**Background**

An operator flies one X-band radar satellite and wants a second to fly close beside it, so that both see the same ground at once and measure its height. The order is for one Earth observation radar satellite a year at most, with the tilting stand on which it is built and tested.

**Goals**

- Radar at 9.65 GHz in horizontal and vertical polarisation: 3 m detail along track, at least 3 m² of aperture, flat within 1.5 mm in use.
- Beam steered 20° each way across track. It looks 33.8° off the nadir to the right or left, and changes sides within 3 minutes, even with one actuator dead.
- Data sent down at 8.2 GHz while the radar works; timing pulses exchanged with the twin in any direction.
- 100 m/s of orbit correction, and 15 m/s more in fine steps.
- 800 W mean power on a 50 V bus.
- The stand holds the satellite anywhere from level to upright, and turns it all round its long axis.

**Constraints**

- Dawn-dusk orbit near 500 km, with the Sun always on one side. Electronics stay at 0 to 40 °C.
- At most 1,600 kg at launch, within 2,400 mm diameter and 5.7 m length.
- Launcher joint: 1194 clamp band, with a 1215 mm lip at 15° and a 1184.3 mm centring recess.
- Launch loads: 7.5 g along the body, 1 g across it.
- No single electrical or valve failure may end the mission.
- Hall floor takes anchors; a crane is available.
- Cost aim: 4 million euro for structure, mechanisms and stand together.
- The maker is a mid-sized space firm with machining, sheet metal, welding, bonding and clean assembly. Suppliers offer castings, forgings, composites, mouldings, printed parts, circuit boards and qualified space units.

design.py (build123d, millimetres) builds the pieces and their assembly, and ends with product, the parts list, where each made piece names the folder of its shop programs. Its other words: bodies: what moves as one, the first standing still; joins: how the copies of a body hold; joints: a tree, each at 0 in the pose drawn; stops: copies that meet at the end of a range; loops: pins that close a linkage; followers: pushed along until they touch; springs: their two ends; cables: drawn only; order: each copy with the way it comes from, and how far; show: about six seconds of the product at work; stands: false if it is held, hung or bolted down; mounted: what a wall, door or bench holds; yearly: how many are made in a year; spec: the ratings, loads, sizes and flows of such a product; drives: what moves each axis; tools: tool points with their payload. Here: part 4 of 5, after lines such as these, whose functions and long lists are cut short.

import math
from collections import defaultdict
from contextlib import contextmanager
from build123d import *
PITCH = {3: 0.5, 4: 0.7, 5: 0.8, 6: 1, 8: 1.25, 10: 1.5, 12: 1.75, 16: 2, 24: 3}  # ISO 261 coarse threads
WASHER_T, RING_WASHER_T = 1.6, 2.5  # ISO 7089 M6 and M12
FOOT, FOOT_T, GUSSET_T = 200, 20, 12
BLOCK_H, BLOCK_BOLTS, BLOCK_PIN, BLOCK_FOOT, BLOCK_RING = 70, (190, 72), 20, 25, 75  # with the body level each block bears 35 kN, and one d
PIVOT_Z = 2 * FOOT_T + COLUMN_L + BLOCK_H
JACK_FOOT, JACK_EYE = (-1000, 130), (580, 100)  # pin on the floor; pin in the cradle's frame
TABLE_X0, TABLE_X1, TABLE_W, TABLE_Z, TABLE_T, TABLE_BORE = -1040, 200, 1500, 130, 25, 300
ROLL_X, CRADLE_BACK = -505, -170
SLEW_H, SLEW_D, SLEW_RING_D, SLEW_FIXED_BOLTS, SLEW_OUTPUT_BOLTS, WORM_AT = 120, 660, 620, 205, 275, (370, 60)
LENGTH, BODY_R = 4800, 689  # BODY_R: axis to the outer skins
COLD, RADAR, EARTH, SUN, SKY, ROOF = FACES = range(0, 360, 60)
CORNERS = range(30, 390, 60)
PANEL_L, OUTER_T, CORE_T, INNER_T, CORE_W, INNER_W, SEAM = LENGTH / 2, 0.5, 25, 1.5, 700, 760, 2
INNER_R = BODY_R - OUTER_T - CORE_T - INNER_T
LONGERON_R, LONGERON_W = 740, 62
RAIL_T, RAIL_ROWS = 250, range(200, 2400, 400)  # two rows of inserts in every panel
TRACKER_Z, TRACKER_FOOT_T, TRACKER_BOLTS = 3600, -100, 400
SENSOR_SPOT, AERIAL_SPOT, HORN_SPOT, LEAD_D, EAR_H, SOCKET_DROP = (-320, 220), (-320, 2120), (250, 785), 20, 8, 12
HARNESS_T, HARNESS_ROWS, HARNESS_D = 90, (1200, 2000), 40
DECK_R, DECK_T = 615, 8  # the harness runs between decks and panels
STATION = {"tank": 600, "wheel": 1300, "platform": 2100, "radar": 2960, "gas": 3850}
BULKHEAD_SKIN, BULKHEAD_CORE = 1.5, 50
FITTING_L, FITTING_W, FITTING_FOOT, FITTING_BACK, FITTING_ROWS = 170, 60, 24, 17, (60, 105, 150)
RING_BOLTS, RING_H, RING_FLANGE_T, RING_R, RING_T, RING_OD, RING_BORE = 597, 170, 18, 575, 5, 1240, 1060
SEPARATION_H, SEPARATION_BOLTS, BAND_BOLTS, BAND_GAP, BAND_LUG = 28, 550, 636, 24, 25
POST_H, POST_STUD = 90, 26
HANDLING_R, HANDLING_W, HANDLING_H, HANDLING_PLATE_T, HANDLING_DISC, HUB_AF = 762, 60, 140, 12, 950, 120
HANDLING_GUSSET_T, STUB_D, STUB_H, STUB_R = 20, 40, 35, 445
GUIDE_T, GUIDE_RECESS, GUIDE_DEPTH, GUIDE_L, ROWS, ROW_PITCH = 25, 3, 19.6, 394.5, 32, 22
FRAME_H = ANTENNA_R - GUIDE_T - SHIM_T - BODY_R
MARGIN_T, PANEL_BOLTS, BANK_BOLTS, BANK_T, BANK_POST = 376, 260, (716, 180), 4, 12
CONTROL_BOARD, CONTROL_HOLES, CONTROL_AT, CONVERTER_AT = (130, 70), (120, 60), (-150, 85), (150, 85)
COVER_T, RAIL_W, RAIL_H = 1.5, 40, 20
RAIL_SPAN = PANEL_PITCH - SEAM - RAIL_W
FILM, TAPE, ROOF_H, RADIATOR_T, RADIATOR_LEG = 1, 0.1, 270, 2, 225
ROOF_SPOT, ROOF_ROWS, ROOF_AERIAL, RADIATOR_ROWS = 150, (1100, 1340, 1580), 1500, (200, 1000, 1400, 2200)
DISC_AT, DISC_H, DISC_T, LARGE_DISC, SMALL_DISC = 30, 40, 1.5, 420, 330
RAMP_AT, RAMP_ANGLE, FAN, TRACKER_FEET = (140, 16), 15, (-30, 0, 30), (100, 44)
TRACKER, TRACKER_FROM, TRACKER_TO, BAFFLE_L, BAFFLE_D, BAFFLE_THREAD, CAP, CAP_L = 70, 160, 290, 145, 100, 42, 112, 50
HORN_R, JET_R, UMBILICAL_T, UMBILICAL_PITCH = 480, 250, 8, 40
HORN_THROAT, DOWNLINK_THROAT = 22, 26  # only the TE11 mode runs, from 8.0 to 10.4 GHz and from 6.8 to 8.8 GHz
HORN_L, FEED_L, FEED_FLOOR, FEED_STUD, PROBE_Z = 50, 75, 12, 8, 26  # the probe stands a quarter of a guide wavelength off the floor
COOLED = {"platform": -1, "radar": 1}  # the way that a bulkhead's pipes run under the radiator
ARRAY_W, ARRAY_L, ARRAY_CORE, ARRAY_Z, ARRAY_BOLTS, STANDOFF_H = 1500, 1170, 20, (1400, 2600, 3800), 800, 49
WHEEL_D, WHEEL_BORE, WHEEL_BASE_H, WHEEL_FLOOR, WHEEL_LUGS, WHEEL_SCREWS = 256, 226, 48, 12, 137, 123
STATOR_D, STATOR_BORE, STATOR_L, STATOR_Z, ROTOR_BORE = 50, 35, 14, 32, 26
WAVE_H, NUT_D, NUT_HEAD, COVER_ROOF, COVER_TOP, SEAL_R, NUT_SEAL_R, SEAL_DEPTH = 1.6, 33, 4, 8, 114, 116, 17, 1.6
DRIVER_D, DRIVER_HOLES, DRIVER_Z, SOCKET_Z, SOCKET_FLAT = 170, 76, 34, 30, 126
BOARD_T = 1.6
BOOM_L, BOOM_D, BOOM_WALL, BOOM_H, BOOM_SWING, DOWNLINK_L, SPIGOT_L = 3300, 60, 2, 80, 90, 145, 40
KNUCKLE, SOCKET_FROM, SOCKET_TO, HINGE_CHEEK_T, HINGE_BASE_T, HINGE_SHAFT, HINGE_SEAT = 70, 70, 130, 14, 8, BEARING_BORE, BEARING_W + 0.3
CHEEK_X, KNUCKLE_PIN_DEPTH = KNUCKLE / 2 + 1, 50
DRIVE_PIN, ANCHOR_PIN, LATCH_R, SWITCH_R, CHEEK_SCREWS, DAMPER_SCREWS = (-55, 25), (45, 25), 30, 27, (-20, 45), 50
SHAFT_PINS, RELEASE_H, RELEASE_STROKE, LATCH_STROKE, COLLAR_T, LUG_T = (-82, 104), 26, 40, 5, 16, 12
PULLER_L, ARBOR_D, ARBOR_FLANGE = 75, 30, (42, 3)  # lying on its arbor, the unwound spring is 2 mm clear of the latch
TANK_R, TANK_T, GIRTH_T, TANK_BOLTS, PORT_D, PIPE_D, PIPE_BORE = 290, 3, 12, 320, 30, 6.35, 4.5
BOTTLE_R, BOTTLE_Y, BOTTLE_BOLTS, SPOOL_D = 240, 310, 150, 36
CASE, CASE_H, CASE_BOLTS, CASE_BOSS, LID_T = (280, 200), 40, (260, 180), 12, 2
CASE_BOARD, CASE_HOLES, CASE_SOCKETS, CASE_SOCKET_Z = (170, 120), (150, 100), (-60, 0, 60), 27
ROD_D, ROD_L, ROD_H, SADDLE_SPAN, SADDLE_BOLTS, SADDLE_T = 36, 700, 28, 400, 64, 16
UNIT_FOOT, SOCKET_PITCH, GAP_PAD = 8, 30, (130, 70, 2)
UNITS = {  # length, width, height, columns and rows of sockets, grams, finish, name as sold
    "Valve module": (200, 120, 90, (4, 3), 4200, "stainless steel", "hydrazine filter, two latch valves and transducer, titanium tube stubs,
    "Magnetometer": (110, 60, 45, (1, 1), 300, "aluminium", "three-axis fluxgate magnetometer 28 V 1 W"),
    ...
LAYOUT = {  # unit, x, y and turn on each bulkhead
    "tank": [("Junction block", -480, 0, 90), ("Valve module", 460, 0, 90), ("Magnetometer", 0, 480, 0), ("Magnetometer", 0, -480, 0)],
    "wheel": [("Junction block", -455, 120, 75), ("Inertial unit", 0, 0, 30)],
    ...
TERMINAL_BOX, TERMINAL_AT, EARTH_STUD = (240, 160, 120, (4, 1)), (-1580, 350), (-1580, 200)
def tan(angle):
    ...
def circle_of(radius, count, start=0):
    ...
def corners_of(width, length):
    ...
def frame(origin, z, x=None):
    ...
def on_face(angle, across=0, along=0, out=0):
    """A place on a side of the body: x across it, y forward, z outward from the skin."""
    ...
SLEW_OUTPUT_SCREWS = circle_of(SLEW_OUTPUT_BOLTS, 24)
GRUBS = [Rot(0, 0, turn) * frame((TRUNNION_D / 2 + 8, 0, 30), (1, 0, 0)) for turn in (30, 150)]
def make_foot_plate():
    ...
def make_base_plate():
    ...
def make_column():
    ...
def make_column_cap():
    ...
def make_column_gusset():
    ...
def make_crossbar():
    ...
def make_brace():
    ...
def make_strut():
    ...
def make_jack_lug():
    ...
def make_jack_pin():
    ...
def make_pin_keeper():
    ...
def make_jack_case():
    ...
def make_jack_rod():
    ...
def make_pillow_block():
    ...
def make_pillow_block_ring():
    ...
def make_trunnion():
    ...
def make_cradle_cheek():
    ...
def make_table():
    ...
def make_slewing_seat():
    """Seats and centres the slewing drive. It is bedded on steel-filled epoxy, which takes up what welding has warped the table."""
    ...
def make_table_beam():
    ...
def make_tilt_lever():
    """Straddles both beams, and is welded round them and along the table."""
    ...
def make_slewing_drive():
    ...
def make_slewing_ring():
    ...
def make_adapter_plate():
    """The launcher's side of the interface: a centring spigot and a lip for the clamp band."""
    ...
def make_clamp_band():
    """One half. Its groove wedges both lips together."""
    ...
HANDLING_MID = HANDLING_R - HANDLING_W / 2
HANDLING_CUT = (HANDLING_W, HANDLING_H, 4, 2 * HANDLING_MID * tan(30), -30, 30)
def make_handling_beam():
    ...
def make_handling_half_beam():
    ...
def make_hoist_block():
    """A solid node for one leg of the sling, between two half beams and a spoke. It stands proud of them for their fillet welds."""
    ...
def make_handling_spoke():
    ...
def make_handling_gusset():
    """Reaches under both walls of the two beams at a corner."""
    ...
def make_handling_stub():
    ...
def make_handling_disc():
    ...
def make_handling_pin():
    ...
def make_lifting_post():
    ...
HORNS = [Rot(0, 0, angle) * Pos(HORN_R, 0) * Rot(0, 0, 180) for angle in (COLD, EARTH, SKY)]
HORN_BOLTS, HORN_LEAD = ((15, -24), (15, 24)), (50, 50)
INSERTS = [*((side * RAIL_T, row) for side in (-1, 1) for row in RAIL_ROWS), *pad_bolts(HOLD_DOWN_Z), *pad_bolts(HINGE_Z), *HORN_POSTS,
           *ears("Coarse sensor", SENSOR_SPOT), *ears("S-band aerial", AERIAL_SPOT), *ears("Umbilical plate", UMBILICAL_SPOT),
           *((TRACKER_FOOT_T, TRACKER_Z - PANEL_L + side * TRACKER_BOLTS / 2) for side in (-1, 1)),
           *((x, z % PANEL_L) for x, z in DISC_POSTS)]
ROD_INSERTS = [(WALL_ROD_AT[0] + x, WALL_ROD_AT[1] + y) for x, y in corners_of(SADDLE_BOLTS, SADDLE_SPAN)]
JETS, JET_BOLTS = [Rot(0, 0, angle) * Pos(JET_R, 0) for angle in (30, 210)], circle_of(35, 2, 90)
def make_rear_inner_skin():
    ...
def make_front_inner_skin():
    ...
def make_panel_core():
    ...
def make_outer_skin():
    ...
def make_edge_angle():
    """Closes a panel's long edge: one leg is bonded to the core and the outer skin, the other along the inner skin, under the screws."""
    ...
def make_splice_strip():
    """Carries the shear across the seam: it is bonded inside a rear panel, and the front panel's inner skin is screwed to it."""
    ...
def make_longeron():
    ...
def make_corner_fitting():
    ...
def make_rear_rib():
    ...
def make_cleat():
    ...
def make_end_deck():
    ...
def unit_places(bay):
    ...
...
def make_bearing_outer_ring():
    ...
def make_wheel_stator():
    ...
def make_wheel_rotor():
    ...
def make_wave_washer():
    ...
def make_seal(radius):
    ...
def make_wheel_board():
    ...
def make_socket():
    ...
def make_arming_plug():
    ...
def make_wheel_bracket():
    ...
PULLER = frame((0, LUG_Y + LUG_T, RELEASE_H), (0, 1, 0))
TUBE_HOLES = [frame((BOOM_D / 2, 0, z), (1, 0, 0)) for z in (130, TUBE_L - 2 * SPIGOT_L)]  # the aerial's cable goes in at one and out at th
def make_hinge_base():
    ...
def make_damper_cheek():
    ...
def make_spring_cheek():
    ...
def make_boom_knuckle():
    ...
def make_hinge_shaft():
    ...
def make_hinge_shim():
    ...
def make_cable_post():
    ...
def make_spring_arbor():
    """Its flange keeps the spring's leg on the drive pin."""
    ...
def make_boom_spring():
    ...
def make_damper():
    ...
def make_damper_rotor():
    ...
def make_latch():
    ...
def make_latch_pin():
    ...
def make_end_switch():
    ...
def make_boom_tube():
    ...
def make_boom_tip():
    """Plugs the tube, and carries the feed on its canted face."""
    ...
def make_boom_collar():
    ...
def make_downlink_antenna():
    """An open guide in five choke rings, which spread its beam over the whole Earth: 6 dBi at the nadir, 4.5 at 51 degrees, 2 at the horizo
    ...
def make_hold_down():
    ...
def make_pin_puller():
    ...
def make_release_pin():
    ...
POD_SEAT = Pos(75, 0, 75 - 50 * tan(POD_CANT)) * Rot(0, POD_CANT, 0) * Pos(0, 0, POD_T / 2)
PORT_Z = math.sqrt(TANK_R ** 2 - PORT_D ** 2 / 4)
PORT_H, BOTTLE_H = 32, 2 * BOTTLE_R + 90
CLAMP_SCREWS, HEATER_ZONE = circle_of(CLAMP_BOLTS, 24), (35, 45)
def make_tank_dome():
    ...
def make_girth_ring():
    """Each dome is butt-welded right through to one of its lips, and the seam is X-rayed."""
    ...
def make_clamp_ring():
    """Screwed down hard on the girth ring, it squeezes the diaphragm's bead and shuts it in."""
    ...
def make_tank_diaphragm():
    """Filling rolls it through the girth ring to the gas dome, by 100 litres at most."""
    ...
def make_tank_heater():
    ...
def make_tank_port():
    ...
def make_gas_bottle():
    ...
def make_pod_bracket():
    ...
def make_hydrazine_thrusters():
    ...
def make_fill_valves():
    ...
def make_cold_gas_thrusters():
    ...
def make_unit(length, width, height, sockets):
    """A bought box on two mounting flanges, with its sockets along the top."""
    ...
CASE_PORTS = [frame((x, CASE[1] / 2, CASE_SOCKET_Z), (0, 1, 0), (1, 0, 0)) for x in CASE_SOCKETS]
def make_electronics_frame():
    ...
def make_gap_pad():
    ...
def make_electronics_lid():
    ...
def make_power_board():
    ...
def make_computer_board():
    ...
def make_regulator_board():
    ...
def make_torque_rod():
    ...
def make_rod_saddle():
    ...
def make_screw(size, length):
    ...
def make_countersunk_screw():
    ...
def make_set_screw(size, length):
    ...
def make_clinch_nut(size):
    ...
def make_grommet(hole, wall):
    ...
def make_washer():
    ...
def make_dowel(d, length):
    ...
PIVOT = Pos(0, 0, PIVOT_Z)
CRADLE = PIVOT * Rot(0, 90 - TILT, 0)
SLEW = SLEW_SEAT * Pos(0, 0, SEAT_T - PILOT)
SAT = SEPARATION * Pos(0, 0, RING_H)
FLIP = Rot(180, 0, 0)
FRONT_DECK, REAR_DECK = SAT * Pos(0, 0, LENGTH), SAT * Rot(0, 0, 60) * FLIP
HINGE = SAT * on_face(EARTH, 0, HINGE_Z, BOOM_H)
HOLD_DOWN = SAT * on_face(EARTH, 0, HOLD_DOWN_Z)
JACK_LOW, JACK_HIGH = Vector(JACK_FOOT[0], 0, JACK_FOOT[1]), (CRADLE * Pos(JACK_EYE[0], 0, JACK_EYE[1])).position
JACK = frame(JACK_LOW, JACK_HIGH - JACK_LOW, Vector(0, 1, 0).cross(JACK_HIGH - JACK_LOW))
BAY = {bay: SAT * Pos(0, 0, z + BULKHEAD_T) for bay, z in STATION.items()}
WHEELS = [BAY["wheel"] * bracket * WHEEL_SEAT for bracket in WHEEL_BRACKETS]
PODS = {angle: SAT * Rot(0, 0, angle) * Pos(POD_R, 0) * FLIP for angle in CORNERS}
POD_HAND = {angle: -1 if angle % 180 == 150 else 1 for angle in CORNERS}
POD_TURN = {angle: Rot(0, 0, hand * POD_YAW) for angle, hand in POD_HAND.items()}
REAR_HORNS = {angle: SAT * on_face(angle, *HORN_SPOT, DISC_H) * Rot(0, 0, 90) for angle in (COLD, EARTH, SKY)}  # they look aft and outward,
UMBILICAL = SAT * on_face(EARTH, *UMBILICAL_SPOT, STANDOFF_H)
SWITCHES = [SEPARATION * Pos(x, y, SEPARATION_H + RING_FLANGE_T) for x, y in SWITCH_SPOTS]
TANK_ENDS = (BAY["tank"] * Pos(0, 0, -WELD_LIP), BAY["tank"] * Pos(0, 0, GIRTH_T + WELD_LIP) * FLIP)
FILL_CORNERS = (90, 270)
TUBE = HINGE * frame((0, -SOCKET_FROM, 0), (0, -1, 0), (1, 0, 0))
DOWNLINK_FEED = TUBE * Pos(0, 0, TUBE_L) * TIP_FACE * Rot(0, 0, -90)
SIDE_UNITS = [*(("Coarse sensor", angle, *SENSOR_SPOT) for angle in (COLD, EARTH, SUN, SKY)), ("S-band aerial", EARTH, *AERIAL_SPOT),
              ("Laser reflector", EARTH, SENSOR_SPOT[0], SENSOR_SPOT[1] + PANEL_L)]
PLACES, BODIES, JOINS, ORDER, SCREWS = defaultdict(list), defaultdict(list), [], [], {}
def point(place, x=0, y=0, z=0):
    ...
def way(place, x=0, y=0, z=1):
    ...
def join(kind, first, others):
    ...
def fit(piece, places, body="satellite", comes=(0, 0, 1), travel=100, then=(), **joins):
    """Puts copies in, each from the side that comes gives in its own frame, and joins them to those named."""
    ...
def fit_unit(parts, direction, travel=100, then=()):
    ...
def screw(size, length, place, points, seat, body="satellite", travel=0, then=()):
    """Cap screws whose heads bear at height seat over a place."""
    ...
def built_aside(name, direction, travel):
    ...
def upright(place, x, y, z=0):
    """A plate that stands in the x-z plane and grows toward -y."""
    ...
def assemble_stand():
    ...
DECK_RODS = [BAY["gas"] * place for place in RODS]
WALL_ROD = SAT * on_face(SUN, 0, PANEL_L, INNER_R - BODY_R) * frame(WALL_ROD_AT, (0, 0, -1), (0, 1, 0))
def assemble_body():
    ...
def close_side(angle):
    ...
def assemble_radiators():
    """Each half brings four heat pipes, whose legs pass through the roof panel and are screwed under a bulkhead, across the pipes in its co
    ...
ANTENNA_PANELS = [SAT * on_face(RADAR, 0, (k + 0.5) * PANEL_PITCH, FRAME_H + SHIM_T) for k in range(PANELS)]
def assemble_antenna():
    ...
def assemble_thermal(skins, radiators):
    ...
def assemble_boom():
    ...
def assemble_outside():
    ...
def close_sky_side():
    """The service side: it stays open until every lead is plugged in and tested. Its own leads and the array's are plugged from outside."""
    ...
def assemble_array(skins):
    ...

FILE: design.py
def assemble_ground_fittings():
    for k, panel in enumerate(ANTENNA_PANELS):
        face = panel * Pos(0, 0, GUIDE_T)
        with built_aside(f"cover {k + 1}", way(face), 100):
            cover = fit("Ground cover", [face])
            fit("Cover rail", [face * Pos(0, side * RAIL_SPAN / 2, COVER_T + RAIL_H / 2) for side in (-1, 1)], glue=cover)
        fit_unit([("Thumb screw", face * Pos(x, y, COVER_T + RAIL_H)) for x, y in corners_of(2 * MARGIN_T, RAIL_SPAN)], way(face), 35)
    under = FRONT_DECK * Pos(0, 0, POST_H)
    middle, top = under * Pos(0, 0, HANDLING_GUSSET_T + HANDLING_H / 2), under * Pos(0, 0, HANDLING_GUSSET_T + HANDLING_H)
    ends = [frame((HANDLING_MID, side * HANDLING_CUT[3] / 2, 0), (0, -side, 0), (1, 0, 0)) for side in (-1, 1)]
    with built_aside("handling frame", way(SAT), 200):
        beams, spokes = [], []
        for angle in FACES:
            side = middle * Rot(0, 0, angle)
            if angle in (RADAR, SUN, ROOF):
                block = fit("Hoist block", [upright(side, HANDLING_MID, 0)], comes=(1, 0, 0))
                beams.append(fit("Handling half beam", [side * end for end in ends], comes=(1, 0, 0), weld=block))
                spokes += fit("Handling spoke", [side * frame((HUB_AF / 2, 0, 0), (1, 0, 0), (0, 1, 0))], comes=(0, 1, 0), travel=200, weld=block)
            else:
                beams.append(fit("Handling beam", [side * ends[0]], comes=(1, 0, 0)))
        for k, angle in enumerate(CORNERS):
            pair = [beams[k][-1], beams[(k + 1) % 6][0]]
            join("weld", pair[:1], pair[1:])
            fit("Handling gusset", [under * Rot(0, 0, angle) * Pos(RING_BOLTS, 0)], comes=(0, 0, -1), weld=pair)
        disc = fit("Handling disc", [top], weld=spokes)
        fit("Handling stub", [top * Pos(*at, HANDLING_PLATE_T) for at in circle_of(STUB_R, 3, RADAR)], weld=disc)
        fit("Handling pin", [top * Pos(0, 0, HANDLING_PLATE_T)])
        screw(12, 30, top * FLIP, [(0, 0)], 0)
    screw(12, 40, under, circle_of(RING_BOLTS, 6, 30), HANDLING_GUSSET_T)


assemble_stand()
assemble_body()
close_side(ROOF)
RADIATORS = assemble_radiators()
SKINS = {angle: close_side(angle) for angle in (COLD, RADAR, EARTH, SUN)}
assemble_antenna()
assemble_thermal(SKINS, RADIATORS)
assemble_boom()
assemble_outside()
close_sky_side()
assemble_array(SKINS[SUN])
assemble_ground_fittings()


# ---------------------------------------------------------------- harness and pipework

POWER, DATA, COAX, PIPE = "red plastic", "white plastic", "blue plastic", "titanium"
GAP = (DECK_R + INNER_R) / 2 - BODY_R
CEILING = dict(zip(STATION, [*list(STATION.values())[1:], LENGTH - DECK_T]))
HARNESS_Z = [start + row for start in (0, PANEL_L) for row in HARNESS_ROWS]
WHEEL_PLUGS, PANEL_PLUGS, CASE_PLUG_Y = {"supply": (0, 72), "motor": (48, 0), "sensors": (-48, 0)}, {"supply": (52, 13), "control": (52, -11), "modules": (0, -26)}, 50
ARRAY_PORT = CASE_PORTS[0]
CABLES, TAKEN = [], defaultdict(int)


def cable(d, finish, *points, bodies=()):
    """Runs through corner points, each rounded to four diameters; bodies names what carries the last of them."""
    bodies = ["satellite"] * (len(points) - len(bodies)) + list(bodies)
    ways = [(b - a).normalized() for a, b in zip(points, points[1:])]
    route = [(bodies[0], points[0], ways[0])]
    for body, corner, into, out in zip(bodies[1:], points[1:], ways, ways[1:]):
        back = 4 * d * tan(into.get_angle(out) / 2)
        if back > 0.1:
            route += [(body, corner - into * back, into), (body, corner + out * back, out)]
    route.append((bodies[-1], points[-1], ways[-1]))
    CABLES.append({"d": d, "finish": finish, "through": [[body, list(at), list(heading)] for body, at, heading in route]})


def points_in(place, *spots):
    return [point(place, *spot) for spot in spots]


def at_height(spot, z):
    """A point carried along the body to a station."""
    return spot + way(SAT) * (z - (spot - SAT.position).dot(way(SAT)))


def loom(bay):
    return CEILING[bay] - 26 - 9 * (len(CABLES) % 5)  # five layers, tied under the next deck; ties and their bonded bases are left out


def socket_on(bay, unit="Junction block", which=0):
    """From the loom of a bay down into the next free socket of a unit."""
    place = BAY[bay] * [place for name, place in unit_places(bay) if name == unit][which]
    height, sockets = UNITS[unit][2:4]
    top = point(place * GridLocations(SOCKET_PITCH, SOCKET_PITCH, *sockets).locations[TAKEN[bay, unit, which]], z=height)
    TAKEN[bay, unit, which] += 1
    return [at_height(top, loom(bay)), top]


def tier_socket(board, level, port):
    """From the platform's loom down past the tiers above, and into a socket of a stack."""
    mouth, bend = points_in(BAY["platform"] * TIERS[board][level] * port, (0, 0, 10), (0, 0, 32 + 14 * (len(TIERS[board]) - level)))
    return [at_height(bend, loom("platform")), bend, mouth]


def to_loom(points, bay, unit="Junction block", which=0):
    return [*points, at_height(points[-1], loom(bay)), *socket_on(bay, unit, which)]


def lane(angle, z):
    """The next free lane between the bulkheads and a side panel."""
    k = TAKEN[angle] = TAKEN[angle] + 1
    return point(SAT * on_face(angle, (-60 if angle == ROOF else 30) - 12 * k, z, GAP))


def from_unit(angle, bay, unit="Junction block", which=0):
    return [*socket_on(bay, unit, which)[::-1], lane(angle, loom(bay))]


def through_panel(angle, z, out):
    """From a height over a side, in through its harness hole."""
    k = TAKEN[angle, z] = TAKEN[angle, z] + 1
    hole = SAT * on_face(angle, HARNESS_T, z) * Pos(*circle_of(13, 9, 15)[k - 1])
    return points_in(hole, (0, 0, out), (0, 0, GAP))


def wire_bays():
    for bay, following in zip(STATION, list(STATION)[1:]):
        for finish in [POWER] * (3 if following == "radar" else 1) + [DATA]:
            cable(9, finish, *to_loom(from_unit(SUN, bay), following))
    for bay, units in LAYOUT.items():
        names = [name for name, *_ in units]
        for k, name in enumerate(names[1:], 1):
            for d, finish in [(9, POWER)] * 3 * (name == "Battery") + [(8, DATA)]:
                cable(d, finish, *socket_on(bay, name, names[:k].count(name))[::-1], *socket_on(bay))
    for board, finish in zip(TIERS, (POWER, DATA, POWER)):
        for level, place in enumerate(TIERS[board]):
            tier = BAY["platform"] * place
            for x, port in zip(CASE_SOCKETS, CASE_PORTS):
                if board != "Regulator board" or port is not ARRAY_PORT:
                    cable(6, finish, *tier_socket(board, level, port)[::-1], *socket_on("platform"))
                cable(3, finish, point(tier * port, z=-10), *points_in(tier, (x, CASE_PLUG_Y, CASE_SOCKET_Z), (x, CASE_PLUG_Y, CASE_BOSS + BOARD_T)))
    for seat in WHEELS:
        top, over = DRIVER_Z + BOARD_T, WHEEL_BASE_H + 2
        cable(7, POWER, *to_loom(points_in(seat * WHEEL_SOCKET, (0, 0, 10), (0, 0, 50)), "wheel"))
        cable(2, POWER, point(seat * WHEEL_SOCKET, z=-10),
              *points_in(seat, (0, 100, SOCKET_Z), (0, 100, over), (*WHEEL_PLUGS["supply"], over), (*WHEEL_PLUGS["supply"], top)))
        for plug, side, finish in (("motor", 1, POWER), ("sensors", -1, DATA)):
            cable(2.5, finish, *points_in(seat, (*WHEEL_PLUGS[plug], top), (*WHEEL_PLUGS[plug], over), (side * (STATOR_D / 2 - 1.6), 0, over)))
    for rod in (*DECK_RODS, WALL_ROD):
        cable(5, POWER, *to_loom(points_in(rod, (ROD_L / 2, 0, ROD_H), (ROD_L / 2 + 25, 0, ROD_H)), "gas"))


def wire_antenna():
    for k, panel in enumerate(ANTENNA_PANELS):
        back, hole, board = panel * FLIP, HARNESS_Z[k // 3], BANK_POST + BOARD_T
        power, signal, timing = 50 + 9 * (k % 3), 25 + 6 * (k % 3), 77 + 6 * (k % 3)
        cable(6, POWER, *to_loom([*points_in(back, (*CONVERTER_AT, BANK_T + 40), (*CONVERTER_AT, FRAME_H - power)), *through_panel(RADAR, hole, power)], "radar"))
        feed = [*points_in(back, (0, -58, 14), (0, -58, FRAME_H - signal)), *through_panel(RADAR, hole, signal)]
        cable(4, COAX, *to_loom(feed, "radar", "Radar electronics"))
        supply, control, modules = (back * Pos(*CONTROL_AT) * Pos(*at) for at in PANEL_PLUGS.values())
        command = [*points_in(control, (0, 0, board), (0, 0, FRAME_H - timing)), *through_panel(RADAR, hole, timing)]
        cable(4, DATA, *to_loom(command, "radar", "Radar electronics"))
        cable(3, POWER, *points_in(supply, (0, 0, board), (0, 0, 36)), point(back * Pos(*CONVERTER_AT), -100, 0, 36))
        cable(5, POWER, *points_in(back * Pos(*CONVERTER_AT), (0, -38, 40), (0, -62, 40), (0, -62, 18)))
        cable(3, DATA, *points_in(modules, (0, 0, board), (0, 0, 40), (11, -36, 40), (11, -36, 18)))
    for finish in (COAX, DATA):
        cable(4, finish, *socket_on("radar", "Radar electronics", 1)[::-1], *socket_on("radar", "Radar electronics"))


def horn_lead(place):
    """From the socket on a feed's side to above the lead's hole."""
    return points_in(place * HORN_SEAT, (0, HORN_THROAT / 2 + 12, PROBE_Z), (0, HORN_LEAD[1], PROBE_Z))


def wire_decks():
    for deck, bay in ((REAR_DECK, "tank"), (FRONT_DECK, "gas")):
        def inward(place, depth, target=bay):
            if target == bay == "gas":
                return []
            inside = SAT.inverse() * deck * place * Pos(0, 0, -depth)
            side = round(math.degrees(math.atan2(inside.position.Y, inside.position.X)) / 60 + 0.1) * 60 % 360
            return [point(SAT * inside), lane(side, inside.position.Z)]

        for horn in HORNS:
            hole = horn * Pos(*HORN_LEAD)
            if deck is FRONT_DECK:
                cable(4, COAX, *to_loom(horn_lead(deck * horn) + inward(hole, 50, "radar"), "radar", "Radar electronics", 1))
            else:
                lead = points_in(min(SWITCHES, key=lambda switch: (point(switch) - point(deck * hole)).length), (0, 0, 22), (0, 0, 50))
                cable(4, DATA, *to_loom([*lead, at_height(point(deck * hole), 50 - RING_FLANGE_T - SHELL_H), *inward(hole, 50)], bay))
        for branch, jet in enumerate(JETS):
            cable(PIPE_D, PIPE, *to_loom([point(deck * jet, 5), *inward(jet * Pos(5, 0), 85)], "gas", "Gas regulator", branch))
            cable(4, POWER, *to_loom([point(deck * jet, -5), *inward(jet * Pos(-5, 0), 98)], bay))
        lead = [point(deck, z=-SOCKET_DROP)] + [point(deck, z=-70), lane(SKY, 70)] * (deck is REAR_DECK)
        cable(4, DATA, *to_loom(lead, bay))
    lower, upper = (points_in(end * Rot(0, -90 - sum(HEATER_ZONE) / 2, 0), (0, 0, TANK_R + FILM), (0, 0, TANK_R + 25)) for end in TANK_ENDS)
    cable(4, POWER, *to_loom([*lower, at_height(lower[1], 300), lane(SUN, 300)], "tank"))
    cable(4, POWER, *to_loom(upper, "tank"))


def plumb():
    """Each hydrazine thruster has a line of its own: either latch valve feeds one thruster in every pod."""
    outlet, gas_side = (point(end, z=-PORT_Z - PORT_H) for end in TANK_ENDS)
    for angle, pod in PODS.items():
        for side in (-1, 1):
            inlet = POD_SEAT * Pos(0, side * 28, -30)
            x, _, z = inlet.position
            line, gap = [point(pod * POD_TURN[angle] * inlet), point(pod * POD_TURN[angle], x, side * 90, z)], point(pod, 12, side * 95, z)
            line += [gap] * ((gap - line[-1]).length > 50)  # the side that is turned inward already lies over the gap beside the deck
            if angle == FILL_CORNERS[0]:
                cable(PIPE_D, PIPE, *to_loom(line, "gas", "Gas regulator", int(side > 0)))
            elif angle == FILL_CORNERS[1] and side < 0:
                cable(PIPE_D, PIPE, *line, *(at_height(spot, loom("tank")) for spot in (line[-1], gas_side)), gas_side)
            else:
                cable(PIPE_D, PIPE, *to_loom(line, "tank", "Valve module"))
    cable(PIPE_D, PIPE, *to_loom([outlet, at_height(outlet, 230), lane(COLD, 230)], "tank", "Valve module"))
    for branch, at in enumerate(circle_of(BOTTLE_Y, 2, 90)):
        cable(PIPE_D, PIPE, *to_loom([point(BAY["gas"], *at, BOTTLE_H)], "gas", "Gas regulator", branch))


def wire_outside():
    foot = -SOCKET_DROP
    for place in REAR_HORNS.values():
        lead = horn_lead(place) + [point(place, *HORN_LEAD, GAP - DISC_H)]
        cable(4, COAX, *to_loom(lead, "radar", "Radar electronics", 1))
    for k, y in enumerate(UMBILICAL_PORTS.values(), -1):
        top = UMBILICAL_T - 10
        lead = points_in(UMBILICAL, (0, y, top), (0, y, top - 10), (7 * k, y / 3, 6 - STANDOFF_H), (7 * k, y / 3, GAP - STANDOFF_H))
        cable(4 if k else 8, POWER, *to_loom(lead, "platform"))
    for name, angle, across, along in SIDE_UNITS[:-1]:
        lead = points_in(SAT * on_face(angle, across, along), (0, 0, foot), (0, 0, GAP))
        cable(4, *((DATA, *to_loom(lead, "tank")) if name == "Coarse sensor" else (COAX, *to_loom(lead, "platform", "Transponder"))))
    for name, along in ROOF_UNITS:
        lead = points_in(SAT * on_face(ROOF) * SLOPES[-1] * Pos(ROOF_SPOT, along), (0, 0, foot), (0, 0, -60))
        lead += through_panel(ROOF, min(HARNESS_Z, key=lambda z: abs(z - along)), 60)
        cable(4, COAX, *to_loom(lead, "platform", *(("Transponder", 1) if name == "S-band aerial" else ("Navigation receiver",))))
    cable(4, COAX, *socket_on("platform", "Link receiver")[::-1], *socket_on("platform", "Transponder", 1))
    for level, (z, hole) in enumerate(zip(ARRAY_Z, (HARNESS_Z[0], HARNESS_Z[2], HARNESS_Z[2]))):
        lead = points_in(SAT * on_face(SUN, HARNESS_T, z), (0, 0, STANDOFF_H), (0, 0, 22)) + through_panel(SUN, hole, 22)
        cable(6, POWER, *lead, at_height(lead[-1], loom("platform")), *tier_socket("Regulator board", level, ARRAY_PORT))
    for turn in FAN:
        lead = points_in(SAT * on_face(COLD, 0, TRACKER_Z) * RAMP * Rot(0, 0, turn), (TRACKER_FROM, 0, TRACKER / 2), (TRACKER_FROM - 30, 0, TRACKER / 2))
        cable(5, DATA, *to_loom(lead + through_panel(COLD, TRACKER_Z, 70), "radar"))
    switch = points_in(HINGE, (-CHEEK_X - HINGE_CHEEK_T - 20, 0, -SWITCH_R), (-110, 0, -SWITCH_R), (-110, -180, -55))
    cable(4, DATA, *to_loom(switch + through_panel(EARTH, HARNESS_Z[3], BOOM_H - 55), "gas"))
    cable(4, POWER, *to_loom(points_in(HOLD_DOWN * PULLER, (0, 0, PULLER_L), (0, 0, 130)) + through_panel(EARTH, HARNESS_Z[1], RELEASE_H), "platform"))
    entry = -SOCKET_FROM - TUBE_HOLES[0].position.Z  # the downlink cable twists on the hinge's axis
    body = to_loom([*points_in(HINGE, (RAIL_T + 40, 0, 0), (RAIL_T + 40, entry, -40)), *through_panel(EARTH, HARNESS_Z[3], BOOM_H - 40)], "radar", "Downlink transmitter")
    boom = points_in(HINGE, (135, 0, 0), (135, entry, 0), (0, entry, 0)) + points_in(TUBE * TUBE_HOLES[1], (0, 0, -BOOM_D / 2), (0, 0, 28))
    boom += points_in(DOWNLINK_FEED, (0, 80, PROBE_Z), (0, DOWNLINK_THROAT / 2 + 12, PROBE_Z))
    cable(5, COAX, *body[::-1], *boom, bodies=["boom"] * len(boom))
    cable(4, COAX, *socket_on("radar", "Downlink transmitter", 1)[::-1], *socket_on("radar", "Downlink transmitter"))


def wire_pods():
    for angle, hand in POD_HAND.items():
        if angle not in FILL_CORNERS:
            x, y, z = point(POD_SEAT, 0, hand * 28, -40)
            cable(5, POWER, *to_loom(points_in(PODS[angle] * POD_TURN[angle], (x, y, z), (x, hand * 70, z)), "tank"))


def wire_stand():
    box, edge = Pos(*TERMINAL_AT, FOOT_T + TERMINAL_BOX[2]), TABLE_X1 + 50
    earth = points_in(Pos(*EARTH_STUD, FOOT_T), (0, 0, 6), (0, 0, 40))
    cable(5, "green plastic", *earth, point(box, 0, -TERMINAL_BOX[1] / 2, 40 - TERMINAL_BOX[2]), bodies=["stand"] * 3)
    glands = [(k - 1.5) * SOCKET_PITCH for k in range(4)]
    cable(12, "black rubber", *points_in(JACK, (0, 350, 220), (0, 440, 220)), Vector(JACK_LOW.X, 440, JACK_LOW.Z),
          *points_in(box, (250, 0, 90), (glands[3], 0, 90), (glands[3], 0, 0)), bodies=["jack"] * 2 + ["stand"] * 4)
    cable(7, "black rubber", *points_in(JACK, (0, -170, 220), (0, -240, 220)), Vector(JACK_LOW.X, -240, JACK_LOW.Z),
          *points_in(box, (200, -300, 60), (glands[2], 0, 60), (glands[2], 0, 0)), bodies=["jack"] * 2 + ["stand"] * 4)
    x, z = WORM_AT
    for d, start, turn, drop, gland in ((12, 520, 590, 280, glands[1]), (7, -290, -590, -300, glands[0])):  # the slewing motor and its encoder
        side = math.copysign(540, turn)
        cable(d, "black rubber", *points_in(SLEW, (x, start, z), (x, turn, z), (edge - ROLL_X, turn, z)), *points_in(CRADLE, (edge, side, 0), (0, side, 0)),
              *points_in(Pos(0, drop), (0, 0, PIVOT_Z), (0, 0, 560), (-140, 0, 420), (-140, 0, 7), (-1320, 0, 7), (-1320, 0, 280)),
              *points_in(box, (gland, 0, 140), (gland, 0, 0)), bodies=["cradle"] * 5 + ["stand"] * 8)


wire_bays()
wire_antenna()
wire_decks()
plumb()
wire_outside()
wire_pods()
wire_stand()

# ---------------------------------------------------------------- list of pieces

STEEL, ALLOY, SHEET, FILM_GRADE = "structural steel S355", "aluminium 6061-T6", "aluminium 5052-H32", "PET"
WHITE, RED, AMBER, SILVER = "#f3ead6 paint", "#b3161d paint", "#a85a14 plastic", "#77797c plastic"
MADE = {
    (STEEL, WHITE): ["Base plate", "Foot plate", "Column", "Column cap", "Column gusset", "Crossbar", "Brace", "Strut", "Jack lug", "Cradle cheek", "Table",
                     "Table beam", "Tilt lever", "Slewing seat", "Pin keeper"],
    ("alloy steel 42CrMo4", "zinc steel"): ["Jack pin"],
    ("alloy steel 42CrMo4", RED): ["Trunnion"],
    (ALLOY, WHITE): ["Handling beam", "Handling half beam", "Hoist block", "Handling spoke", "Handling gusset", "Handling disc", "Handling stub", "Handling pin",
                     "Ring flange", "Ring shell", "Downlink antenna", "Adapter plate", "Sync horn"],
    (ALLOY, "aluminium"): ["Longeron", "Corner fitting", "Rear rib", "Cleat", "End deck", *(f"{bay.capitalize()} bulkhead skin" for bay in STATION),
                           "Edge angle", "Splice strip", "Bottle spool", "Boom tip",
                           "Separation ring", "Outer skin", "Waveguide plate", "Slot sheet", "Array skin", "Disc post", "Hinge base", "Pipe saddle",
                           "Damper cheek", "Spring cheek", "Boom knuckle", "Boom collar", "Hold-down", "Rod saddle", "Tracker bracket", "Tracker plate",
                           "Umbilical plate"],
    (ALLOY, "black anodised aluminium"): ["Wheel base", "Wheel cover", "Tracker baffle", "Electronics frame", "Electronics lid"],
    (ALLOY, "#b5a884 paint"): ["Ground cover"],
    (ALLOY, "black paint"): ["Boom tube", "Rear inner skin", "Front inner skin"],
    (ALLOY, RED): ["Cover rail"],
    (SHEET, "aluminium"): ["Antenna frame", "Frame rib", "Wheel bracket", "Horn bracket"],
    (SHEET, WHITE): ["Radiator"],
    (SHEET, "gold anodised aluminium"): ["Pod bracket"],
    (SHEET, "#9a9ea3 paint"): ["Large disc", "Small disc"],
    ("titanium grade 2", "titanium"): ["Tank dome", "Girth ring", "Clamp ring", "Tank port", "Lifting post"],
    ("stainless steel 303", "stainless steel"): ["Wheel shaft", "Flywheel", "Preload nut", "Hinge shaft", "Array bush"],
    ("stainless spring steel 301", "stainless steel"): ["Boom spring"],
    ("acetal (POM)", "white plastic"): ["Spring arbor", "Tracker cap"],
    ("phenolic laminate", "brown plastic"): ["Array standoff"],
    ("FR4", "green"): ["Wheel board", "Panel board", "Power board", "Computer board", "Regulator board"],
    (FILM_GRADE, AMBER): ["Rear wall blanket", "Middle wall blanket", "Front wall blanket", "Rear slope blanket", "Front slope blanket", "Roof blanket",
                          "Sky blanket", "Sun blanket", "Rear earth blanket", "Front earth blanket", "Antenna skirt", "Antenna end blanket", "Front blanket",
                          "Rear blanket", "Tracker hood", "Front hood"],
    (FILM_GRADE, SILVER): ["Wall foil", "Front wall foil", "Slope foil"],
}


def thread(size, start, end, male=False, pitch=None):
    return {"male": male, "d": size, "pitch": pitch or PITCH[size], "from": list(start), "to": list(end)}


def threads(size, points, start, end):
    return [thread(size, (x, y, start), (x, y, end)) for x, y, *_ in points]


def stud_thread(size, length, pitch=None, start=0):
    return [thread(size, (0, 0, -start), (0, 0, -length), True, pitch)]


def bought(name, grams, finish, material="aluminium", **more):
    return {"bought": name, "grams": grams, "finish": finish, "material": material, **more}


SOLD_AS = {
    "jack": "electric screw jack actuator 100 kN, stroke 880, self-locking, brake motor 400 V 2.2 kW with thermal protector, absolute encoder and two limit switches",
    "slew": "worm slewing drive 25 inch, 6 kN m, tilting moment 130 kN m, gear motor 400 V 0.75 kW with brake, thermal protector and absolute encoder",
    "block": "cast-steel four-bolt pillow block with spherical roller bearing 22212, shaft 60, 70 high, static rating 166 kN",
    "motor": "frameless brushless wheel motor, potted stator 50 x 14, eight poles, 0.07 N m/A, 50 V 4 A, Hall sensors",
    "bearing": "shielded deep-groove ball bearing 15 x 32 x 9, vacuum grease",
    "damper": f"rotary viscous damper, hollow shaft {HINGE_SHAFT} H7, 40 N m s",
    "latch": "spring index plunger M8x1, pin 5, stroke 5, 10 N",
    "puller": "shape-memory pin puller actuator 28 V 2 A, 450 N, stroke 40",
}
PIECES = {name: {"folder": name.lower().replace(" ", "_").replace("-", "_"), "material": material, "finish": finish}
          for (material, finish), names in MADE.items() for name in names}
PIECES["Lifting post"]["threads"] = stud_thread(12, POST_STUD, start=2 * PITCH[12])
PIECES["Tracker baffle"]["threads"] = stud_thread(BAFFLE_THREAD, 10, 1, 2)
PIECES["Sync horn"]["threads"] = stud_thread(HORN_THROAT + 4, FEED_STUD, 1, 2)
PIECES["Downlink antenna"]["threads"] = stud_thread(DOWNLINK_THROAT + 4, FEED_STUD, 1, 2)
PIECES["Corner fitting"]["threads"] = [thread(12, (LONGERON_R - RING_BOLTS, 0, 0), (LONGERON_R - RING_BOLTS, FITTING_FOOT, 0))]
PIECES["Preload nut"]["threads"] = [thread(NUT_D, (0, 0, 3), (0, 0, COVER_TOP - NUT_Z - 2), True, 1)]
PIECES["Wheel cover"]["threads"] = [thread(NUT_D, (0, 0, COVER_TOP - SEAL_DEPTH), (0, 0, NUT_Z + 2), False, 1)]
PIECES |= {name: {"bought": f"ISO4762 M{size}x{length}"} for name, (size, length) in SCREWS.items()}
PIECES |= {name: bought(sold, grams, finish) for name, (*_, grams, finish, sold) in UNITS.items()}
PIECES |= {f"{bay.capitalize()} bulkhead core": bought(f"aluminium honeycomb core 50 mm, 70 kg/m3, with potted M6 inserts and corner blocks, {bay} pattern", grams, "aluminium",
                                                      threads=threads(6, equipment_inserts(bay) + evaporator_inserts(bay), 0, -BULKHEAD_CORE))
           for bay, grams in zip(STATION, (4700, 5700, 6700, 6600, 6000))}
PIECES |= {f"{bay.capitalize()} heat pipe": bought(f"grooved ammonia heat pipe 16 x 3150, flanged, bent {'forward' if sense > 0 else 'aft'}, 250 W m", 1600, "aluminium")
           for bay, sense in COOLED.items()}
PIECES |= {name: bought(f"coaxial to round waveguide launcher with polariser, {band} GHz, SMA socket", 110, "gold",
                        threads=[thread(throat + 4, (0, 0, FEED_L), (0, 0, FEED_L - FEED_STUD - 0.5), pitch=1), *threads(4, screws, 0, 8)])
           for name, band, throat, screws in (("Sync feed", 9.65, HORN_THROAT, HORN_SCREWS), ("Downlink feed", 8.2, DOWNLINK_THROAT, []))}
PIECES |= {
    "Countersunk screw": {"bought": "ISO10642 M6x20"},
    "Grub screw": {"bought": "ISO4026 M10x8"},
    "Cap set screw": {"bought": "ISO4026 M6x16"},
    "Clinch nut M5": {"bought": "CLINCH M5"},
    "Clinch nut M6": {"bought": "CLINCH M6"},
    "Knuckle pin": {"bought": "ISO2338 6x45"},
    "Cross pin": {"bought": "ISO2338 4x24"},
    "Drive pin": {"bought": "ISO2338 10x90"},
    "Stop pin": {"bought": "ISO2338 10x40"},
    "Shear pin": {"bought": "ISO2338 20x40"},
    "Ring dowel": {"bought": "ISO2338 10x30"},
    "Tracker dowel": {"bought": "ISO2338 6x20"},
    "Small dowel": {"bought": "ISO2338 4x12"},
    "Tank screw": {"bought": "ISO4762 M4x12", "material": "stainless steel", "finish": "stainless steel"},
    "Clamp band": bought("half of a V-clamp band for the 1194 interface, ground handling type", 6500, WHITE, "steel",
                         threads=[thread(12, (-BAND_BOLTS, BAND_GAP / 2, 0), (-BAND_BOLTS, BAND_GAP / 2 + BAND_LUG, 0))]),
    "Separation switch": bought("sealed plunger separation switch M10, 28 V 2 A", 45, "stainless steel", "stainless steel", threads=stud_thread(10, 40)),
    "Deck heat pipe": bought("dual-bore ammonia heat pipe 50 x 960, flanges 30, 200 W m", 950, "aluminium"),
    "Tank heater": bought("self-adhesive foil heater 50 V 15 W with thermostat at 15 C and thermal fuse", 60, AMBER, "polyimide", flexible=True),
    "Gap pad": bought("self-adhesive thermal gap pad 130 x 70 x 2.5, 3 W/m K", 55, "light grey plastic", "filled acrylic rubber"),
    "Panel shim": bought("laminated peel shim 5.5 x 16, 2 thick as sold", 0.5, "aluminium"),
    "Battery plug": bought("battery enable plug in its socket M16x1.5, 60 V 10 A", 50, "green paint", threads=stud_thread(16, 10, 1.5)),
    "Bearing inner ring": bought(SOLD_AS["bearing"], 14, "bright steel", "bearing steel 100Cr6"),
    "Bearing outer ring": bought(SOLD_AS["bearing"], 17, "bright steel", "bearing steel 100Cr6"),
    "Washer": {"bought": "ISO7089 M16"},
    "Small washer": {"bought": "ISO7089 M6"},
    "Ring washer": {"bought": "ISO7089 M12"},
    "Grommet": bought("silicone grommet, hole 12, bore 6, wall 3", 1, "black rubber", "silicone"),
    "Deck grommet": bought("silicone grommet, hole 24, bore 18, wall 8", 3, "black rubber", "silicone"),
    "Cable post": bought("cable stand-off M6, 80 high, with a cushioned eye for 5 mm", 40, "aluminium", threads=stud_thread(6, 9)),
    "Nut seal": {"bought": "ORING 32x2"},
    "Wheel seal": {"bought": "ORING 230x2"},
    "Thumb screw": bought("knurled thumb screw M6 x 30, with collar, head 24 x 15", 14, RED, threads=stud_thread(6, 30)),
    "Wave washer": bought("wave spring washer for a 32 mm seat, 31.6 x 26.4 x 0.4, 50 N", 0.7, "bright steel", "spring steel", flexible=True),
    "Terminal box": bought("terminal box for two motors 400 V and their sensors, with fuses, earth bar, cable glands and the socket for the control cabinet",
                           2500, "light grey paint", "steel"),
    "Jack case": bought(SOLD_AS["jack"], 75000, WHITE, "steel"),
    "Jack rod": bought(SOLD_AS["jack"], 18000, "chrome", "steel"),
    "Slewing drive": bought(SOLD_AS["slew"], 135000, WHITE, "steel", threads=threads(16, circle_of(SLEW_FIXED_BOLTS, 24), 0, 36)),
    "Slewing ring": bought(SOLD_AS["slew"], 52000, WHITE, "steel", threads=threads(16, SLEW_OUTPUT_SCREWS, SLEW_H, SLEW_H - 36)),
    "Pillow block": bought(SOLD_AS["block"], 8500, WHITE, "cast steel"),
    "Pillow block ring": bought(SOLD_AS["block"], 675, "bright steel", "bearing steel 100Cr6", threads=[thread(10, point(p), point(p, z=-8)) for p in GRUBS]),
    "Panel core": bought("aluminium honeycomb core 25 mm, 50 kg/m3, with potted M6 inserts, dowel and cable bushes", 2650, "aluminium",
                         threads=threads(6, INSERTS, CORE_T, 0) + threads(6, ROD_INSERTS, 0, CORE_T)),
    "Array core": bought("aluminium honeycomb core 20 mm, 50 kg/m3, with potted slotted inserts, dry-lubricated", 1800, "aluminium"),
    "Solar cells": bought("triple-junction solar cell strings with cover glass, 55 V 600 W", 3200, "#141c46 plastic", "glass"),
    "Module bank": bought("32 X-band transmit and receive modules on a carrier with divider and feed probes, 9 V 150 W", 7500, "gold",
                          threads=threads(3, CONTROL_POSTS, BANK_POST, BANK_POST - 8)),
    "Panel converter": bought("potted DC converter, 35 to 51 V in, 9 V out, 200 W", 1500, "black paint"),
    "Wheel stator": bought(SOLD_AS["motor"], 114, "copper", "laminated silicon steel"),
    "Wheel rotor": bought(SOLD_AS["motor"], 49, "nickel", "steel ring with magnets"),
    "Socket": bought("sealed keyed circular socket M16x1.5, 22 pins at 5 A", 25, "nickel", "stainless steel", threads=stud_thread(16, 10, 1.5)),
    "Arming plug": bought("arming plug in its socket M16x1.5, 60 V 10 A", 50, RED, threads=stud_thread(16, 10, 1.5)),

    "Star tracker": bought("star tracker head 28 V 6 W", 1300, "black paint",
                           threads=[*threads(5, TRACKER_SCREWS, 0, 12), thread(BAFFLE_THREAD, point(BORESIGHT), point(BORESIGHT, z=-12), pitch=1)]),
    "Coarse sensor": bought("coarse Earth and Sun sensor head, thermistors", 200, AMBER),
    "S-band aerial": bought("S-band helix aerial in its radome, 50 ohm", 280, "dark grey paint"),
    "Navigation aerial": bought("GPS patch aerial under its film cap, 50 ohm", 320, AMBER),
    "Laser reflector": bought("laser reflector with four glass prisms", 400, "aluminium"),
    "Torque rod": bought("magnetic torque rod 110 A m2, 28 V 4 W", 4200, "black paint", "copper on iron alloy"),
    "Gas bottle": bought("carbon-wrapped nitrogen bottle 52 l, 330 bar, on a skirt", 16000, "black plastic", "carbon fibre on titanium",
                         threads=threads(6, circle_of(BOTTLE_BOLTS, 4, 45), 0, UNIT_FOOT)),
    "Tank diaphragm": bought("hydrazine expulsion diaphragm with a 6 mm bead on 488 mm", 1250, "black rubber", "rubber EPDM"),
    "Hydrazine thrusters": bought("pair of 1 N hydrazine thrusters with valves, bed heaters and titanium tube stubs, 28 V", 650, "gold", "nickel alloy"),
    "Cold gas thrusters": bought("pair of 0.04 N nitrogen thrusters with valves and titanium tube stubs, 28 V", 180, "stainless steel", "stainless steel"),
    "Fill valves": bought("pair of fill and drain valves for 6.35 mm tube", 300, "titanium", "titanium"),
    "Hinge shim": bought("shim ring 15 x 20 x 1", 1.1, "stainless steel", "stainless steel"),
    "Damper": bought(SOLD_AS["damper"], 110, "stainless steel", "stainless steel"),
    "Damper rotor": bought(SOLD_AS["damper"], 70, "stainless steel", "stainless steel"),
    "Latch": bought(SOLD_AS["latch"], 14, "stainless steel", "stainless steel", threads=stud_thread(8, HINGE_CHEEK_T, 1)),
    "Latch pin": bought(SOLD_AS["latch"], 11, "stainless steel", "hardened stainless steel"),
    "End switch": bought("flush inductive proximity sensor M8x1, factor 1, range 2 mm on all metals, 28 V", 12, "nickel", "stainless steel", threads=stud_thread(8, HINGE_CHEEK_T, 1)),
    "Pin puller": bought(SOLD_AS["puller"], 160, "titanium", "titanium", threads=stud_thread(16, LUG_T, 1.5)),
    "Release pin": bought(SOLD_AS["puller"], 20, "stainless steel", "hardened stainless steel"),
}


def copies(name, shape):
    return [place * shape for place in PLACES[name]]


def joint(name, kind, on, moves, at, axis, **more):
    return {"name": name, "type": kind, "on": on, "moves": moves, "at": list(at), "axis": list(axis), **more}


def jack_stroke(tilt):
    eye = point(PIVOT * Rot(0, 90 - tilt, 0), JACK_EYE[0], 0, JACK_EYE[1])
    return (eye - JACK_LOW).length - (JACK_HIGH - JACK_LOW).length


if __name__ == "__main__":
    assembly = Compound(children=[
        *copies("Base plate", make_base_plate()),  # Base plate
        *copies("Foot plate", make_foot_plate()),  # Foot plate
        *copies("Column", make_column()),  # Column
        *copies("Column cap", make_column_cap()),  # Column cap
        *copies("Brace", make_brace()),  # Brace
        *copies("Strut", make_strut()),  # Strut
        *copies("Column gusset", make_column_gusset()),  # Column gusset
        *copies("Crossbar", make_crossbar()),  # Crossbar
        *copies("Jack lug", make_jack_lug()),  # Jack lug
        *copies("Terminal box", make_unit(*TERMINAL_BOX)),  # Terminal box
        *copies("Shear pin", make_dowel(BLOCK_PIN, 40)),  # Shear pin
        *copies("Table", make_table()),  # Table
        *copies("Table beam", make_table_beam()),  # Table beam
        *copies("Tilt lever", make_tilt_lever()),  # Tilt lever
        *copies("Cradle cheek", make_cradle_cheek()),  # Cradle cheek
        *copies("Trunnion", make_trunnion()),  # Trunnion
        *copies("Pillow block", make_pillow_block()),  # Pillow block
        *copies("Pillow block ring", make_pillow_block_ring()),  # Pillow block ring
        *copies("Grub screw", make_set_screw(10, 8)),  # Grub screw
        *copies("Washer", make_washer()),  # Washer
        *copies("Jack case", make_jack_case()),  # Jack case
        *copies("Jack rod", make_jack_rod()),  # Jack rod
        *copies("Jack pin", make_jack_pin()),  # Jack pin
        *copies("Pin keeper", make_pin_keeper()),  # Pin keeper
        *copies("Slewing seat", make_slewing_seat()),  # Slewing seat
        *copies("Slewing drive", make_slewing_drive()),  # Slewing drive
        *copies("Slewing ring", make_slewing_ring()),  # Slewing ring
        *copies("Adapter plate", make_adapter_plate()),  # Adapter plate
        *copies("Ring dowel", make_dowel(10, 30)),  # Ring dowel
        *copies("Clamp band", make_clamp_band()),  # Clamp band
        *copies("Separation ring", make_separation_ring()),  # Separation ring
        *copies("Separation switch", make_separation_switch()),  # Separation switch
        *copies("Ring flange", make_ring_flange()),  # Ring flange
        *copies("Ring shell", make_ring_shell()),  # Ring shell
        *copies("End deck", make_end_deck()),  # End deck
        *copies("Deck grommet", make_grommet(24, DECK_T)),  # Deck grommet
        *copies("Sync horn", make_sync_horn()),  # Sync horn
        *copies("Sync feed", make_sync_feed()),  # Sync feed
        *copies("Horn bracket", make_horn_bracket()),  # Horn bracket
        *copies("Cold gas thrusters", make_cold_gas_thrusters()),  # Cold gas thrusters
        *copies("Coarse sensor", make_coarse_sensor()),  # Coarse sensor
        *copies("Arming plug", make_arming_plug()),  # Arming plug
        *copies("Battery plug", make_arming_plug()),  # Battery plug
        *copies("Umbilical plate", make_umbilical_plate()),  # Umbilical plate
        *copies("Rear rib", make_rear_rib()),  # Rear rib
        *copies("Ring washer", ring(13, 24, RING_WASHER_T)),  # Ring washer
        *copies("Longeron", make_longeron()),  # Longeron
        *copies("Rear blanket", make_rear_blanket()),  # Rear blanket
        *copies("Pod bracket", make_pod_bracket()),  # Pod bracket
        *copies("Hydrazine thrusters", make_hydrazine_thrusters()),  # Hydrazine thrusters
        *copies("Fill valves", make_fill_valves()),  # Fill valves
        *copies("Tank bulkhead skin", make_tank_bulkhead_skin()),  # Tank bulkhead skin
        *copies("Tank bulkhead core", make_bulkhead_core("tank")),  # Tank bulkhead core
        *copies("Girth ring", make_girth_ring()),  # Girth ring
        *copies("Tank diaphragm", make_tank_diaphragm()),  # Tank diaphragm
        *copies("Clamp ring", make_clamp_ring()),  # Clamp ring
        *copies("Tank screw", make_screw(4, 12)),  # Tank screw
        *copies("Tank heater", make_tank_heater()),  # Tank heater
        *copies("Tank dome", make_tank_dome()),  # Tank dome
        *copies("Tank port", make_tank_port()),  # Tank port
        *copies("Junction block", make_unit(*UNITS["Junction block"][:4])),  # Junction block
        *copies("Valve module", make_unit(*UNITS["Valve module"][:4])),  # Valve module
        *copies("Magnetometer", make_unit(*UNITS["Magnetometer"][:4])),  # Magnetometer
        *copies("Cleat", make_cleat()),  # Cleat
        *copies("Wheel bulkhead skin", make_wheel_bulkhead_skin()),  # Wheel bulkhead skin
        *copies("Wheel bulkhead core", make_bulkhead_core("wheel")),  # Wheel bulkhead core
        *copies("Wheel bracket", make_wheel_bracket()),  # Wheel bracket
        *copies("Clinch nut M6", make_clinch_nut(6)),  # Clinch nut M6
        *copies("Wheel base", make_wheel_base()),  # Wheel base
        *copies("Socket", make_socket()),  # Socket
        *copies("Wheel stator", make_wheel_stator()),  # Wheel stator
        *copies("Wheel board", make_wheel_board()),  # Wheel board
        *copies("Wheel shaft", make_wheel_shaft()),  # Wheel shaft
        *copies("Wheel rotor", make_wheel_rotor()),  # Wheel rotor
        *copies("Flywheel", make_flywheel()),  # Flywheel
        *copies("Bearing inner ring", make_bearing_inner_ring()),  # Bearing inner ring
        *copies("Bearing outer ring", make_bearing_outer_ring()),  # Bearing outer ring
        *copies("Wheel seal", make_seal(SEAL_R)),  # Wheel seal
        *copies("Wheel cover", make_wheel_cover()),  # Wheel cover
        *copies("Wave washer", make_wave_washer()),  # Wave washer
        *copies("Nut seal", make_seal(NUT_SEAL_R)),  # Nut seal
        *copies("Preload nut", make_preload_nut()),  # Preload nut
        *copies("Inertial unit", make_unit(*UNITS["Inertial unit"][:4])),  # Inertial unit
        *copies("Platform bulkhead skin", make_platform_bulkhead_skin()),  # Platform bulkhead skin
        *copies("Platform bulkhead core", make_bulkhead_core("platform")),  # Platform bulkhead core
        *copies("Electronics frame", make_electronics_frame()),  # Electronics frame
        *copies("Gap pad", make_gap_pad()),  # Gap pad
        *copies("Power board", make_power_board()),  # Power board
        *copies("Electronics lid", make_electronics_lid()),  # Electronics lid
        *copies("Computer board", make_computer_board()),  # Computer board
        *copies("Regulator board", make_regulator_board()),  # Regulator board
        *copies("Battery", make_unit(*UNITS["Battery"][:4])),  # Battery
        *copies("Transponder", make_unit(*UNITS["Transponder"][:4])),  # Transponder
        *copies("Link receiver", make_unit(*UNITS["Link receiver"][:4])),  # Link receiver
        *copies("Navigation receiver", make_unit(*UNITS["Navigation receiver"][:4])),  # Navigation receiver
        *copies("Radar bulkhead skin", make_radar_bulkhead_skin()),  # Radar bulkhead skin
        *copies("Radar bulkhead core", make_bulkhead_core("radar")),  # Radar bulkhead core
        *copies("Radar electronics", make_unit(*UNITS["Radar electronics"][:4])),  # Radar electronics
        *copies("Mass memory", make_unit(*UNITS["Mass memory"][:4])),  # Mass memory
        *copies("Oscillator", make_unit(*UNITS["Oscillator"][:4])),  # Oscillator
        *copies("Downlink transmitter", make_unit(*UNITS["Downlink transmitter"][:4])),  # Downlink transmitter
        *copies("Gas bulkhead skin", make_gas_bulkhead_skin()),  # Gas bulkhead skin
        *copies("Gas bulkhead core", make_bulkhead_core("gas")),  # Gas bulkhead core
        *copies("Bottle spool", make_bottle_spool()),  # Bottle spool
        *copies("Small washer", ring(6.4, 12, WASHER_T)),  # Small washer
        *copies("Torque rod", make_torque_rod()),  # Torque rod
        *copies("Rod saddle", make_rod_saddle()),  # Rod saddle
        *copies("Gas bottle", make_gas_bottle()),  # Gas bottle
        *copies("Gas regulator", make_unit(*UNITS["Gas regulator"][:4])),  # Gas regulator
        *copies("Corner fitting", make_corner_fitting()),  # Corner fitting
        *copies("Lifting post", make_lifting_post()),  # Lifting post
        *copies("Panel core", make_panel_core()),  # Panel core
        *copies("Rear inner skin", make_rear_inner_skin()),  # Rear inner skin
        *copies("Outer skin", make_outer_skin()),  # Outer skin
        *copies("Front inner skin", make_front_inner_skin()),  # Front inner skin
        *copies("Edge angle", make_edge_angle()),  # Edge angle
        *copies("Splice strip", make_splice_strip()),  # Splice strip
        *copies("Antenna frame", make_antenna_frame()),  # Antenna frame
        *copies("Frame rib", make_frame_rib()),  # Frame rib
        *copies("Panel shim", make_panel_shim()),  # Panel shim
        *copies("Small dowel", make_dowel(4, 12)),  # Small dowel
        *copies("Clinch nut M5", make_clinch_nut(5)),  # Clinch nut M5
        *copies("Waveguide plate", make_waveguide_plate()),  # Waveguide plate
        *copies("Slot sheet", make_slot_sheet()),  # Slot sheet
        *copies("Module bank", make_module_bank()),  # Module bank
        *copies("Panel converter", make_panel_converter()),  # Panel converter
        *copies("Panel board", make_panel_board()),  # Panel board
        *copies("Antenna skirt", make_antenna_skirt()),  # Antenna skirt
        *copies("Antenna end blanket", make_antenna_end_blanket()),  # Antenna end blanket
        *copies("Radiator", make_radiator()),  # Radiator
        *copies("Pipe saddle", make_pipe_saddle()),  # Pipe saddle
        *copies("Deck heat pipe", make_deck_heat_pipe()),  # Deck heat pipe
        *copies("Platform heat pipe", make_heat_pipe(COOLED["platform"])),  # Platform heat pipe
        *copies("Radar heat pipe", make_heat_pipe(COOLED["radar"])),  # Radar heat pipe
        *copies("Roof blanket", make_roof_blanket()),  # Roof blanket
        *copies("Slope foil", make_slope_foil()),  # Slope foil
        *copies("Sky blanket", make_sky_blanket()),  # Sky blanket
        *copies("Sun blanket", make_sun_blanket()),  # Sun blanket
        *copies("Rear earth blanket", make_rear_earth_blanket()),  # Rear earth blanket
        *copies("Front earth blanket", make_front_earth_blanket()),  # Front earth blanket
        *copies("Rear slope blanket", make_rear_slope_blanket()),  # Rear slope blanket
        *copies("Front slope blanket", make_front_slope_blanket()),  # Front slope blanket
        *copies("Front blanket", make_front_blanket()),  # Front blanket
        *copies("Rear wall blanket", make_rear_wall_blanket()),  # Rear wall blanket
        *copies("Middle wall blanket", make_middle_wall_blanket()),  # Middle wall blanket
        *copies("Wall foil", make_wall_foil()),  # Wall foil
        *copies("Front wall foil", make_front_wall_foil()),  # Front wall foil
        *copies("Front wall blanket", make_front_wall_blanket()),  # Front wall blanket
        *copies("Front hood", make_front_hood()),  # Front hood
        *copies("Tracker bracket", make_tracker_bracket()),  # Tracker bracket
        *copies("Tracker plate", make_tracker_plate()),  # Tracker plate
        *copies("Tracker dowel", make_dowel(6, 20)),  # Tracker dowel
        *copies("Star tracker", make_star_tracker()),  # Star tracker
        *copies("Tracker baffle", make_tracker_baffle()),  # Tracker baffle
        *copies("Tracker hood", make_tracker_hood()),  # Tracker hood
        *copies("Tracker cap", make_tracker_cap()),  # Tracker cap
        *copies("Cap set screw", make_set_screw(6, 16)),  # Cap set screw
        *copies("Disc post", make_disc_post()),  # Disc post
        *copies("Large disc", make_large_disc()),  # Large disc
        *copies("Small disc", make_small_disc()),  # Small disc
        *copies("Cable post", make_cable_post()),  # Cable post
        *copies("Hold-down", make_hold_down()),  # Hold-down
        *copies("Boom knuckle", make_boom_knuckle()),  # Boom knuckle
        *copies("Boom tube", make_boom_tube()),  # Boom tube
        *copies("Grommet", make_grommet(12, RADIATOR_T + FILM)),  # Grommet
        *copies("Boom collar", make_boom_collar()),  # Boom collar
        *copies("Boom tip", make_boom_tip()),  # Boom tip
        *copies("Downlink antenna", make_downlink_antenna()),  # Downlink antenna
        *copies("Downlink feed", make_downlink_feed()),  # Downlink feed
        *copies("Hinge shaft", make_hinge_shaft()),  # Hinge shaft
        *copies("Knuckle pin", make_dowel(6, 45)),  # Knuckle pin
        *copies("Hinge shim", make_hinge_shim()),  # Hinge shim
        *copies("Damper cheek", make_damper_cheek()),  # Damper cheek
        *copies("Spring cheek", make_spring_cheek()),  # Spring cheek
        *copies("Hinge base", make_hinge_base()),  # Hinge base
        *copies("Countersunk screw", make_countersunk_screw()),  # Countersunk screw
        *copies("Drive pin", make_dowel(10, 90)),  # Drive pin
        *copies("Stop pin", make_dowel(10, 40)),  # Stop pin
        *copies("Spring arbor", make_spring_arbor()),  # Spring arbor
        *copies("Boom spring", make_boom_spring()),  # Boom spring
        *copies("Damper", make_damper()),  # Damper
        *copies("Damper rotor", make_damper_rotor()),  # Damper rotor
        *copies("Cross pin", make_dowel(4, 24)),  # Cross pin
        *copies("Latch", make_latch()),  # Latch
        *copies("Latch pin", make_latch_pin()),  # Latch pin
        *copies("End switch", make_end_switch()),  # End switch
        *copies("Pin puller", make_pin_puller()),  # Pin puller
        *copies("Release pin", make_release_pin()),  # Release pin
        *copies("S-band aerial", make_s_band_aerial()),  # S-band aerial
        *copies("Laser reflector", make_laser_reflector()),  # Laser reflector
        *copies("Navigation aerial", make_navigation_aerial()),  # Navigation aerial
        *copies("Array skin", make_array_skin()),  # Array skin
        *copies("Array core", make_array_core()),  # Array core
        *copies("Solar cells", make_solar_cells()),  # Solar cells
        *copies("Array standoff", make_array_standoff()),  # Array standoff
        *copies("Array bush", make_array_bush()),  # Array bush
        *copies("Ground cover", make_ground_cover()),  # Ground cover
        *copies("Cover rail", make_cover_rail()),  # Cover rail
        *copies("Thumb screw", make_thumb_screw()),  # Thumb screw
        *copies("Handling beam", make_handling_beam()),  # Handling beam
        *copies("Handling half beam", make_handling_half_beam()),  # Handling half beam
        *copies("Hoist block", make_hoist_block()),  # Hoist block
        *copies("Handling gusset", make_handling_gusset()),  # Handling gusset
        *copies("Handling spoke", make_handling_spoke()),  # Handling spoke
        *copies("Handling disc", make_handling_disc()),  # Handling disc
        *copies("Handling stub", make_handling_stub()),  # Handling stub
        *copies("Handling pin", make_handling_pin()),  # Handling pin
        *copies("Screw M3x8", make_screw(3, 8)),  # Screw M3x8
        *copies("Screw M4x8", make_screw(4, 8)),  # Screw M4x8
        *copies("Screw M4x10", make_screw(4, 10)),  # Screw M4x10
        *copies("Screw M4x12", make_screw(4, 12)),  # Screw M4x12
        *copies("Screw M5x10", make_screw(5, 10)),  # Screw M5x10
        *copies("Screw M5x16", make_screw(5, 16)),  # Screw M5x16
        *copies("Screw M5x25", make_screw(5, 25)),  # Screw M5x25
        *copies("Screw M6x12", make_screw(6, 12)),  # Screw M6x12
        *copies("Screw M6x16", make_screw(6, 16)),  # Screw M6x16
        *copies("Screw M6x20", make_screw(6, 20)),  # Screw M6x20
        *copies("Screw M6x25", make_screw(6, 25)),  # Screw M6x25
        *copies("Screw M6x55", make_screw(6, 55)),  # Screw M6x55
        *copies("Screw M6x65", make_screw(6, 65)),  # Screw M6x65
        *copies("Screw M6x70", make_screw(6, 70)),  # Screw M6x70
        *copies("Screw M6x90", make_screw(6, 90)),  # Screw M6x90
        *copies("Screw M6x100", make_screw(6, 100)),  # Screw M6x100
        *copies("Screw M6x140", make_screw(6, 140)),  # Screw M6x140
        *copies("Screw M8x25", make_screw(8, 25)),  # Screw M8x25
        *copies("Screw M8x30", make_screw(8, 30)),  # Screw M8x30
